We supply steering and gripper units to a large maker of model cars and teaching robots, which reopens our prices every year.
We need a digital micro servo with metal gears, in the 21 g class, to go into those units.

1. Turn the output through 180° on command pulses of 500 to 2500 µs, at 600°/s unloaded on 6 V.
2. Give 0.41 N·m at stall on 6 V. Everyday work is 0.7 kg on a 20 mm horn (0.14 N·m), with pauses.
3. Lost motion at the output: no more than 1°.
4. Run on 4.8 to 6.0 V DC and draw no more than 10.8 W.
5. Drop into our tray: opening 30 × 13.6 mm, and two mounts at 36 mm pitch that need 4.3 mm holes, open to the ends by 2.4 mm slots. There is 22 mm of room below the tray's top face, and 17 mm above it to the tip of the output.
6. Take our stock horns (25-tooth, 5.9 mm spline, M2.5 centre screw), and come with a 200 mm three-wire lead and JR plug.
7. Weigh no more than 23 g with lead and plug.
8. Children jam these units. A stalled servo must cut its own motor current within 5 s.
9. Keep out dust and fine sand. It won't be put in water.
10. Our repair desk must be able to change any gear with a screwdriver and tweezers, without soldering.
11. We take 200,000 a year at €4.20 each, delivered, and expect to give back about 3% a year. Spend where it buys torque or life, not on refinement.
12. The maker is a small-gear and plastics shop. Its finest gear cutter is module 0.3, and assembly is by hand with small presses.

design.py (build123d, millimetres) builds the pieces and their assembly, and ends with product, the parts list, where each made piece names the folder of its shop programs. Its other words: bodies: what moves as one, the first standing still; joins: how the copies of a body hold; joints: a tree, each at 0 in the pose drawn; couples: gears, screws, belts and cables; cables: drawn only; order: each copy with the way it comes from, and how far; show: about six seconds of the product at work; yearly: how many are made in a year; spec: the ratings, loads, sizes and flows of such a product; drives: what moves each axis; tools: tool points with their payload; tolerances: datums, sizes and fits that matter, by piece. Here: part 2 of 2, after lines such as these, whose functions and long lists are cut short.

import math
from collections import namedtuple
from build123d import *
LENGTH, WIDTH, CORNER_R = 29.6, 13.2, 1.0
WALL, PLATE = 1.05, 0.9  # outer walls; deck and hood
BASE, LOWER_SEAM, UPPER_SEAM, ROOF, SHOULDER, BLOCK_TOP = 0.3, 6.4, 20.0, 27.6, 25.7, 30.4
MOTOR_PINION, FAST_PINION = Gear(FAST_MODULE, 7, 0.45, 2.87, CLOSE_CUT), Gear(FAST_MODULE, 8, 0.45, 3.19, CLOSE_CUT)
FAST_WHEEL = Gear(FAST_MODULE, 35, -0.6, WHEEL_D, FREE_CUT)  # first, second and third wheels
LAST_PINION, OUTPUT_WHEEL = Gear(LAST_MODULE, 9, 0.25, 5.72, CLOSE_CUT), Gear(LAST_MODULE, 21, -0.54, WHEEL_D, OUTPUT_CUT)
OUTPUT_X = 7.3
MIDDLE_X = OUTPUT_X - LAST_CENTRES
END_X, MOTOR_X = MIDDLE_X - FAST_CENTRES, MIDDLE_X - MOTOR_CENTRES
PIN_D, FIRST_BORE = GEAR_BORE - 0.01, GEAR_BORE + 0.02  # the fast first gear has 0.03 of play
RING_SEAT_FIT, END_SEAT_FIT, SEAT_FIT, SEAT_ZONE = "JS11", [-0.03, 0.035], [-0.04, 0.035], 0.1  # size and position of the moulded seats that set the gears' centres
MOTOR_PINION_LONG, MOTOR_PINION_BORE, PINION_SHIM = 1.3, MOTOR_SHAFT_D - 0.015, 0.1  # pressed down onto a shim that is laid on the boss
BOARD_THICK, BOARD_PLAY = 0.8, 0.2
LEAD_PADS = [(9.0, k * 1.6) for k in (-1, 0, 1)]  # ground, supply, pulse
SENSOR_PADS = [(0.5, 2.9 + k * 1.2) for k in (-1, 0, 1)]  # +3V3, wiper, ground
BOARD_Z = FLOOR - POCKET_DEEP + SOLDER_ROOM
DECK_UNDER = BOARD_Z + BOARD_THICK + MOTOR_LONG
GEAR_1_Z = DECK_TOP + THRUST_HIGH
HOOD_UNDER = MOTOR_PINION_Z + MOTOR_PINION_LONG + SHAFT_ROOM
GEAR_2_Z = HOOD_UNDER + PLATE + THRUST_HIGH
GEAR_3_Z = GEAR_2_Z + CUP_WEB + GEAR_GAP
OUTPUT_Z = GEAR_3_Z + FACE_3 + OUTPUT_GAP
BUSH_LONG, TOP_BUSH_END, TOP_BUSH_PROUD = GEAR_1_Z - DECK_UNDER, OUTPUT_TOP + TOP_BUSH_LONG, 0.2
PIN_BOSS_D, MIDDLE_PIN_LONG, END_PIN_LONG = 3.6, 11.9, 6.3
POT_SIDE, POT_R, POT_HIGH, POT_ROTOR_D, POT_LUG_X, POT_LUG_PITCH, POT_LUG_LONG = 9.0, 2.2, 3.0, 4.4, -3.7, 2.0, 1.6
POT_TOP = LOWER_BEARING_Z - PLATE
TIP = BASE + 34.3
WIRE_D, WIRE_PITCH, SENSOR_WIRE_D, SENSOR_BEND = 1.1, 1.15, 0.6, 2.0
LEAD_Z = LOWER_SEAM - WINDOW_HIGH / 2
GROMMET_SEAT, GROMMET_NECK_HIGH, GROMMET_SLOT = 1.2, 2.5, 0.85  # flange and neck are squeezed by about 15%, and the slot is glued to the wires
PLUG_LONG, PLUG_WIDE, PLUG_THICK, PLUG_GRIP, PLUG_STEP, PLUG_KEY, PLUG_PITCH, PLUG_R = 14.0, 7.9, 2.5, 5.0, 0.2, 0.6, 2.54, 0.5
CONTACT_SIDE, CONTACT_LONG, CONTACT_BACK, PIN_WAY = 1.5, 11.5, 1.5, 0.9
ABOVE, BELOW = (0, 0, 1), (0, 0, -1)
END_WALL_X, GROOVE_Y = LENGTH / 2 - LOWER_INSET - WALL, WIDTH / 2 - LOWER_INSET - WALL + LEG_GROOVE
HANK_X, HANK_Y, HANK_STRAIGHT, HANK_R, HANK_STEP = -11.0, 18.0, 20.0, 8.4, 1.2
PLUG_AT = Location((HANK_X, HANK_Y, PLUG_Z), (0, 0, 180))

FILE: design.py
def lead_wire(k):
    """One of the lead's three wires, from its pad on the board through the grommet and the hank to its contact in the plug."""
    out, near, left, right = LENGTH / 2 + 1, HANK_Y - HANK_R, HANK_X - HANK_STRAIGHT / 2, HANK_X + HANK_STRAIGHT / 2
    on_edge, inner = WIRE_PITCH + WIRE_D / 2, HANK_R - HANK_STEP
    east, north, west, south = (1, 0, 0), (0, 1, 0), (-1, 0, 0), (0, -1, 0)
    # The middle wire's place, its heading, and the way to the yellow wire
    ribbon = [((END_WALL_X - GROMMET_SEAT, 0, LEAD_Z), east, north), ((out, 0, LEAD_Z), east, north), ((out + near / 2, near / 2, LEAD_Z), north, west),
              ((out, near, LEAD_Z), west, south), (((out + right) / 2, near, (LEAD_Z + on_edge) / 2), (-1, 0, -0.3), (0, -1, 1)), ((right, near, on_edge), west, ABOVE)]
    for r, next_y in ((HANK_R, HANK_Y - inner), (inner, HANK_Y)):
        back = (HANK_Y + r - next_y) / 2
        loop = [(left, HANK_Y - r, west), (left - r, HANK_Y, north), (left, HANK_Y + r, east), (right, HANK_Y + r, east), (right + back, next_y + back, south), (right, next_y, west)]
        ribbon += [((x, y, on_edge), heading, ABOVE) for x, y, heading in loop]
    ribbon.append((((right + HANK_X) / 2, HANK_Y, on_edge), west, (0, -1, 0.7)))
    way = [(Vector(*LEAD_PADS[k + 1], BOARD_Z + BOARD_THICK / 2), ABOVE)]
    way += [(Vector(place) + Vector(across).normalized() * k * WIRE_PITCH, heading) for place, heading, across in ribbon]
    way += [((PLUG_AT * Location((x, k * PLUG_PITCH, 0))).position, west) for x in (0, CONTACT_BACK + 1)]
    return [["case", list(place), list(heading)] for place, heading in way]


def sensor_wire(k):
    """From a lug of the potentiometer to its pad, in a loop that lets the board come out past the seam."""
    (pad_x, pad_y), lug_x, lug_y = SENSOR_PADS[k + 1], OUTPUT_X + POT_LUG_X, k * POT_LUG_PITCH
    lug_z, pad_z, bend = POT_TOP - POT_HIGH - POT_LUG_LONG, BOARD_Z + BOARD_THICK, SENSOR_BEND
    way = [((lug_x, lug_y, lug_z), BELOW), ((lug_x + bend, lug_y, lug_z - bend), (1, 0, 0)), ((lug_x + 2 * bend, (lug_y + pad_y) / 2, (lug_z + pad_z) / 2), (0, pad_y - lug_y, -2 * bend)),
           ((lug_x + bend, pad_y, pad_z + bend), (-1, 0, 0)), ((pad_x + bend, pad_y, pad_z + bend), (-1, 0, 0)), ((pad_x, pad_y, pad_z), BELOW)]
    return [["case", list(place), list(heading)] for place, heading in way]


def hinge(name, moves, x, z):
    return {"name": name, "type": "hinge", "on": "case", "moves": moves, "at": [x, 0, z], "axis": [0, 0, 1]}


def gear_seats(*seats):
    """Tolerances of a moulding's seats, each given by its x and a level. The upper seam and the bearing's seat place the others."""
    bearing, end_pin, *others = [[x, 0, z] for x, z in seats]
    return {"datums": [[0, WIDTH / 2 - WALL / 4, UPPER_SEAM], bearing, end_pin],
            "features": [{"at": bearing, "size": RING_SEAT_FIT}, {"at": end_pin, "size": END_SEAT_FIT, "position": SEAT_ZONE},
                         *[{"at": at, "size": SEAT_FIT, "position": SEAT_ZONE} for at in others]]}


CASE = {"material": "ABS", "finish": "black plastic"}
BRASS = {"material": "brass C360", "finish": "brass"}
STEEL = {"material": "alloy steel 42CrMo4", "finish": "steel"}  # cut as sold, at about 30 HRC
PIN = {"material": "bearing steel 100Cr6", "finish": "steel"}
LABEL = {"material": "PET", "finish": "black plastic"}
MOTOR = {"bought": "brushed DC motor N20, iron core, 6 V, 24000 rpm, 2 A and 3.3 mN m at stall", "material": "steel"}
POT = {"bought": "servo potentiometer 9 mm, 5k linear, endless, 280 degrees electrical, D hole 2.5", "material": "PBT-GF30"}
UPPER = {"bought": "miniature ball bearing MR106, 6 x 10 x 2.5", "material": "steel", "finish": "steel"}
LOWER = {"bought": "miniature ball bearing MR63ZZ, 3 x 6 x 2.5", "material": "steel", "finish": "steel"}
PLUG = {"bought": "JR servo plug, 3 crimp sockets at 2.54 mm, 3 A"}

product = {
    "name": "Digital micro servo with metal gears, 21 g",
    "yearly": 200000,
    "pieces": {
        "Top case": {"folder": "top_case", **CASE},
        "Middle case": {"folder": "middle_case", **CASE},
        "Bottom cover": {"folder": "bottom_cover", **CASE},
        "Output gear": {"folder": "output_gear", **BRASS},
        "Third wheel": {"folder": "third_wheel", **BRASS},
        "Third pinion": {"folder": "third_pinion", **STEEL},
        "Second wheel": {"folder": "second_wheel", **BRASS},
        "Second pinion": {"folder": "second_pinion", **STEEL},
        "First wheel": {"folder": "first_wheel", **BRASS},
        "First pinion": {"folder": "first_pinion", **BRASS},
        "Motor pinion": {"folder": "motor_pinion", **BRASS},
        "Pin bush": {"folder": "pin_bush", **BRASS},
        "Top bush": {"folder": "top_bush", **BRASS},
        "Middle pin": {"folder": "middle_pin", **PIN},
        "End pin": {"folder": "end_pin", **PIN},
        "Control board": {"folder": "control_board", "material": "FR4", "finish": "green"},
        "Grommet": {"folder": "grommet", "material": "rubber NBR", "finish": "black rubber"},
        "Top label": {"folder": "top_label", **LABEL},
        "Side label": {"folder": "side_label", **LABEL},
        "Case screw": {"bought": "TAPPING 1.4x23", "finish": "blackened steel"},
        "Motor": {**MOTOR, "finish": "zinc steel", "grams": 3.4},
        "Motor rotor": {**MOTOR, "finish": "steel", "grams": 1.6},
        "Potentiometer": {**POT, "finish": "green plastic", "grams": 0.3},
        "Potentiometer rotor": {**POT, "finish": "white plastic", "grams": 0.1},
        "Upper inner ring": {**UPPER, "grams": 0.2},
        "Upper outer ring": {**UPPER, "grams": 0.35},
        "Lower inner ring": {**LOWER, "grams": 0.08},
        "Lower outer ring": {**LOWER, "grams": 0.17},
        "Plug housing": {**PLUG, "material": "PA6", "finish": "black plastic", "grams": 0.22},
        "Plug contact": {**PLUG, "material": "brass C260", "finish": "gold", "grams": 0.06},
    },
    "bodies": {
        "case": ["Middle case-1"],
        "output": ["Output gear-1", "Upper inner ring-1", "Lower inner ring-1", "Potentiometer rotor-1"],
        "third gear": ["Third wheel-1", "Third pinion-1"],
        "second gear": ["Second wheel-1", "Second pinion-1"],
        "first gear": ["First wheel-1", "First pinion-1"],
        "rotor": ["Motor rotor-1", "Motor pinion-1"],
    },
    "joins": [
        ["Motor pinion-1", "Motor rotor-1", "press"],
        ["First pinion-1", "First wheel-1", "press"],
        ["Second pinion-1", "Second wheel-1", "press"],
        ["Third pinion-1", "Third wheel-1", "press"],
        ["Pin bush-1", "Middle case-1", "press"],
        ["Top bush-1", "Top case-1", "press"],
        ["Upper inner ring-1", "Output gear-1", "press"],
        # The next three are light fits within the moulding's scatter: shoulders and blind sockets keep them, not their grip
        ["End pin-1", "Middle case-1", "press"],
        ["Lower outer ring-1", "Middle case-1", "press"],
        ["Upper outer ring-1", "Top case-1", "press"],
        ["Motor-1", "Middle case-1", "glue"],
        ["Potentiometer-1", "Middle case-1", "glue"],
        ["Control board-1", "Motor-1", "solder"],
        ["Top label-1", "Top case-1", "glue"],  # both labels are self-adhesive
        ["Side label-1", "Middle case-1", "glue"],
    ],
    "joints": [
        {**hinge("output", "output", OUTPUT_X, OUTPUT_Z), "range": [-90, 90]},  # the controller's travel; without power it turns all round
        hinge("third gear", "third gear", MIDDLE_X, GEAR_3_Z),
        hinge("second gear", "second gear", END_X, GEAR_2_Z),
        hinge("first gear", "first gear", MIDDLE_X, GEAR_1_Z),
        hinge("rotor", "rotor", MOTOR_X, DECK_UNDER),
    ],
    "couples": [
        {"follows": "third gear", "drive": "output", "ratio": -OUTPUT_WHEEL.teeth / LAST_PINION.teeth, "between": ["Third pinion-1", "Output gear-1"]},
        {"follows": "second gear", "drive": "third gear", "ratio": -FAST_WHEEL.teeth / FAST_PINION.teeth, "between": ["Second pinion-1", "Third wheel-1"]},
        {"follows": "first gear", "drive": "second gear", "ratio": -FAST_WHEEL.teeth / FAST_PINION.teeth, "between": ["First pinion-1", "Second wheel-1"]},
        {"follows": "rotor", "drive": "first gear", "ratio": -FAST_WHEEL.teeth / MOTOR_PINION.teeth, "between": ["Motor pinion-1", "First wheel-1"]},
    ],
    # At 6 V the 3 ohm motor, behind 0.38 ohm of bridge and lead, stalls at 1.78 A and 2.93 mN m; x 223 x 0.9 in each of four meshes = 0.43 N m
    # 24000 rpm, less 5% for the greased train, / 223 = 60 degrees in 0.1 s
    "drives": [{"joint": "output", "by": ["Motor-1", "Motor rotor-1"], "rated": 0.14, "peak": 0.41, "speed": 600, "brake": False}],
    "tools": [{"on": "Output gear-1", "at": [OUTPUT_X, 0, TIP], "payload_kg": 0.7}],
    # Supply rails
    #   VIN   4.8 to 6 V from the receiver, on the red and brown wires of the lead; 0.21 A running free, 1.8 A at stall
    #   +3V3  from the regulator on the board, 5 mA, for controller, bridge logic, potentiometer and thermistor
    # Motor: H-bridge DRV8212P (4 A peak, with cut-outs for a short and for its own heat) on VIN; the motor's two tabs are soldered straight into the board
    # Potentiometer: +3V3, wiper to the controller's converter, ground; three wires to the board
    #   A pull-down makes the 80 degree gap in its track read 0 V, which no angle of the travel gives
    # Thermistor: on the board at the motor's side, in a bead of heat-conducting glue that reaches the can; to a second input of the converter
    # Command: 500 to 2500 us pulses on the yellow wire, through a resistor to the controller's capture input
    # It has no brake, fan or stop button: it stops when the supply is taken away
    # Firmware: it cuts the bridge after 3 s of stall, lowers the current to keep the can under 70 C, and only crawls while the wiper reads 0 V
    #   The rated load, moved without a pause, puts 1.6 W into the winding and reaches that limit after some minutes
    "cables": [
        *[{"d": WIRE_D, "finish": colour, "through": lead_wire(k)} for k, colour in ((-1, "#5a3020 plastic"), (0, "#d02a1e plastic"), (1, "#f0b010 plastic"))],
        *[{"d": SENSOR_WIRE_D, "finish": colour, "through": sensor_wire(k)} for k, colour in ((-1, "red plastic"), (0, "white plastic"), (1, "black plastic"))],
    ],
    "order": [
        {"put": ["Middle case-1"]},
        {"put": ["Lower outer ring-1", "Lower inner ring-1"], "from": ABOVE, "travel": 8},
        {"put": ["Pin bush-1"], "from": ABOVE, "travel": 6},
        {"group": "motor", "steps": [{"put": ["Motor-1", "Motor rotor-1"]}, {"put": ["Motor pinion-1"], "from": ABOVE, "travel": 5}]},
        {"put": ["@motor"], "from": BELOW, "travel": 18},
        # Each gear is gauged with a pin after pressing. Pins, bores and teeth get plastic-safe lithium grease as they go in.
        {"group": "first gear", "steps": [{"put": ["First wheel-1"]}, {"put": ["First pinion-1"], "from": ABOVE, "travel": 4}]},
        {"put": ["@first gear"], "path": [[1.5, 0, 0], [0, 0, 8]]},
        {"put": ["Middle pin-1"], "from": ABOVE, "travel": 8},
        {"put": ["End pin-1"], "from": ABOVE, "travel": 12},
        {"group": "second gear", "steps": [{"put": ["Second wheel-1"]}, {"put": ["Second pinion-1"], "from": ABOVE, "travel": 4}]},
        {"put": ["@second gear"], "from": ABOVE, "travel": 12},
        {"group": "third gear", "steps": [{"put": ["Third wheel-1"]}, {"put": ["Third pinion-1"], "from": ABOVE, "travel": 4}]},
        {"put": ["@third gear"], "from": ABOVE, "travel": 12},
        {"group": "output", "steps": [{"put": ["Output gear-1"]}, {"put": ["Upper inner ring-1", "Upper outer ring-1"], "from": ABOVE, "travel": 10}]},
        {"put": ["@output"], "from": ABOVE, "travel": 20},
        {"group": "lid", "steps": [{"put": ["Top case-1"]}, {"put": ["Top bush-1"], "from": BELOW, "travel": 10}]},
        {"put": ["@lid"], "from": ABOVE, "travel": 18},
        # The potentiometer goes onto the tail with the flat in view, and is pushed toward its seat.
        {"put": ["Potentiometer-1", "Potentiometer rotor-1"], "from": BELOW, "travel": 18},
        # Board, grommet and plug come as one, the grommet threaded on the lead and glued to it with cyanoacrylate; they are listed in turn
        {"put": ["Control board-1"], "from": BELOW, "travel": 5},
        {"put": ["Grommet-1"], "from": BELOW, "travel": 6},
        {"put": ["Plug housing-1", "Plug contact-1", "Plug contact-2", "Plug contact-3"], "from": ABOVE, "travel": 10},
        {"put": ["Bottom cover-1"], "from": BELOW, "travel": 10},
        {"put": [f"Case screw-{k}" for k in (1, 2, 3, 4)], "from": BELOW, "travel": 25},
        {"put": ["Top label-1"], "from": ABOVE, "travel": 10},
        {"put": ["Side label-1"], "from": [0, 1, 0], "travel": 15},
    ],
    "show": [
        {"move": {"output": 90}, "seconds": 1.2},
        {"move": {"output": -90}, "seconds": 2.0},
        {"move": {"output": 45}, "seconds": 1.2},
        {"move": {"output": -45}, "seconds": 0.9},
        {"move": {"output": 0}, "seconds": 0.7},
    ],
    "tolerances": {
        "Middle case": gear_seats((OUTPUT_X, DECK_UNDER), (END_X, HOOD_UNDER + PLATE / 2), (MIDDLE_X, DECK_UNDER + PLATE / 2), (MOTOR_X, DECK_UNDER + PLATE / 2)),
        "Top case": gear_seats((OUTPUT_X, TOP_BUSH_END - PLATE), (END_X, ROOF - 2 * WALL), (MIDDLE_X, TOP_BUSH_END - PLATE)),
        **{piece: {"features": [{"at": [0, 0, BUSH_LONG / 2], "size": "JS6"}]} for piece in ("Second pinion", "Third pinion", "Pin bush", "Top bush")},
        **{piece: {"features": [{"at": [PIN_D / 2, 0, END_PIN_LONG / 2], "size": "js6"}]} for piece in ("Middle pin", "End pin")},
        "Motor pinion": {"features": [{"at": [0, 0, MOTOR_PINION_LONG / 2], "size": "H6"}]},
    },
    "spec": {"grams": 20.7, "volts": 6, "watts": 10.8, "mates": [["Output gear-1", "M2.5"]], "loads": [{"joint": "output", "newton_metres": 0.41}]},
}
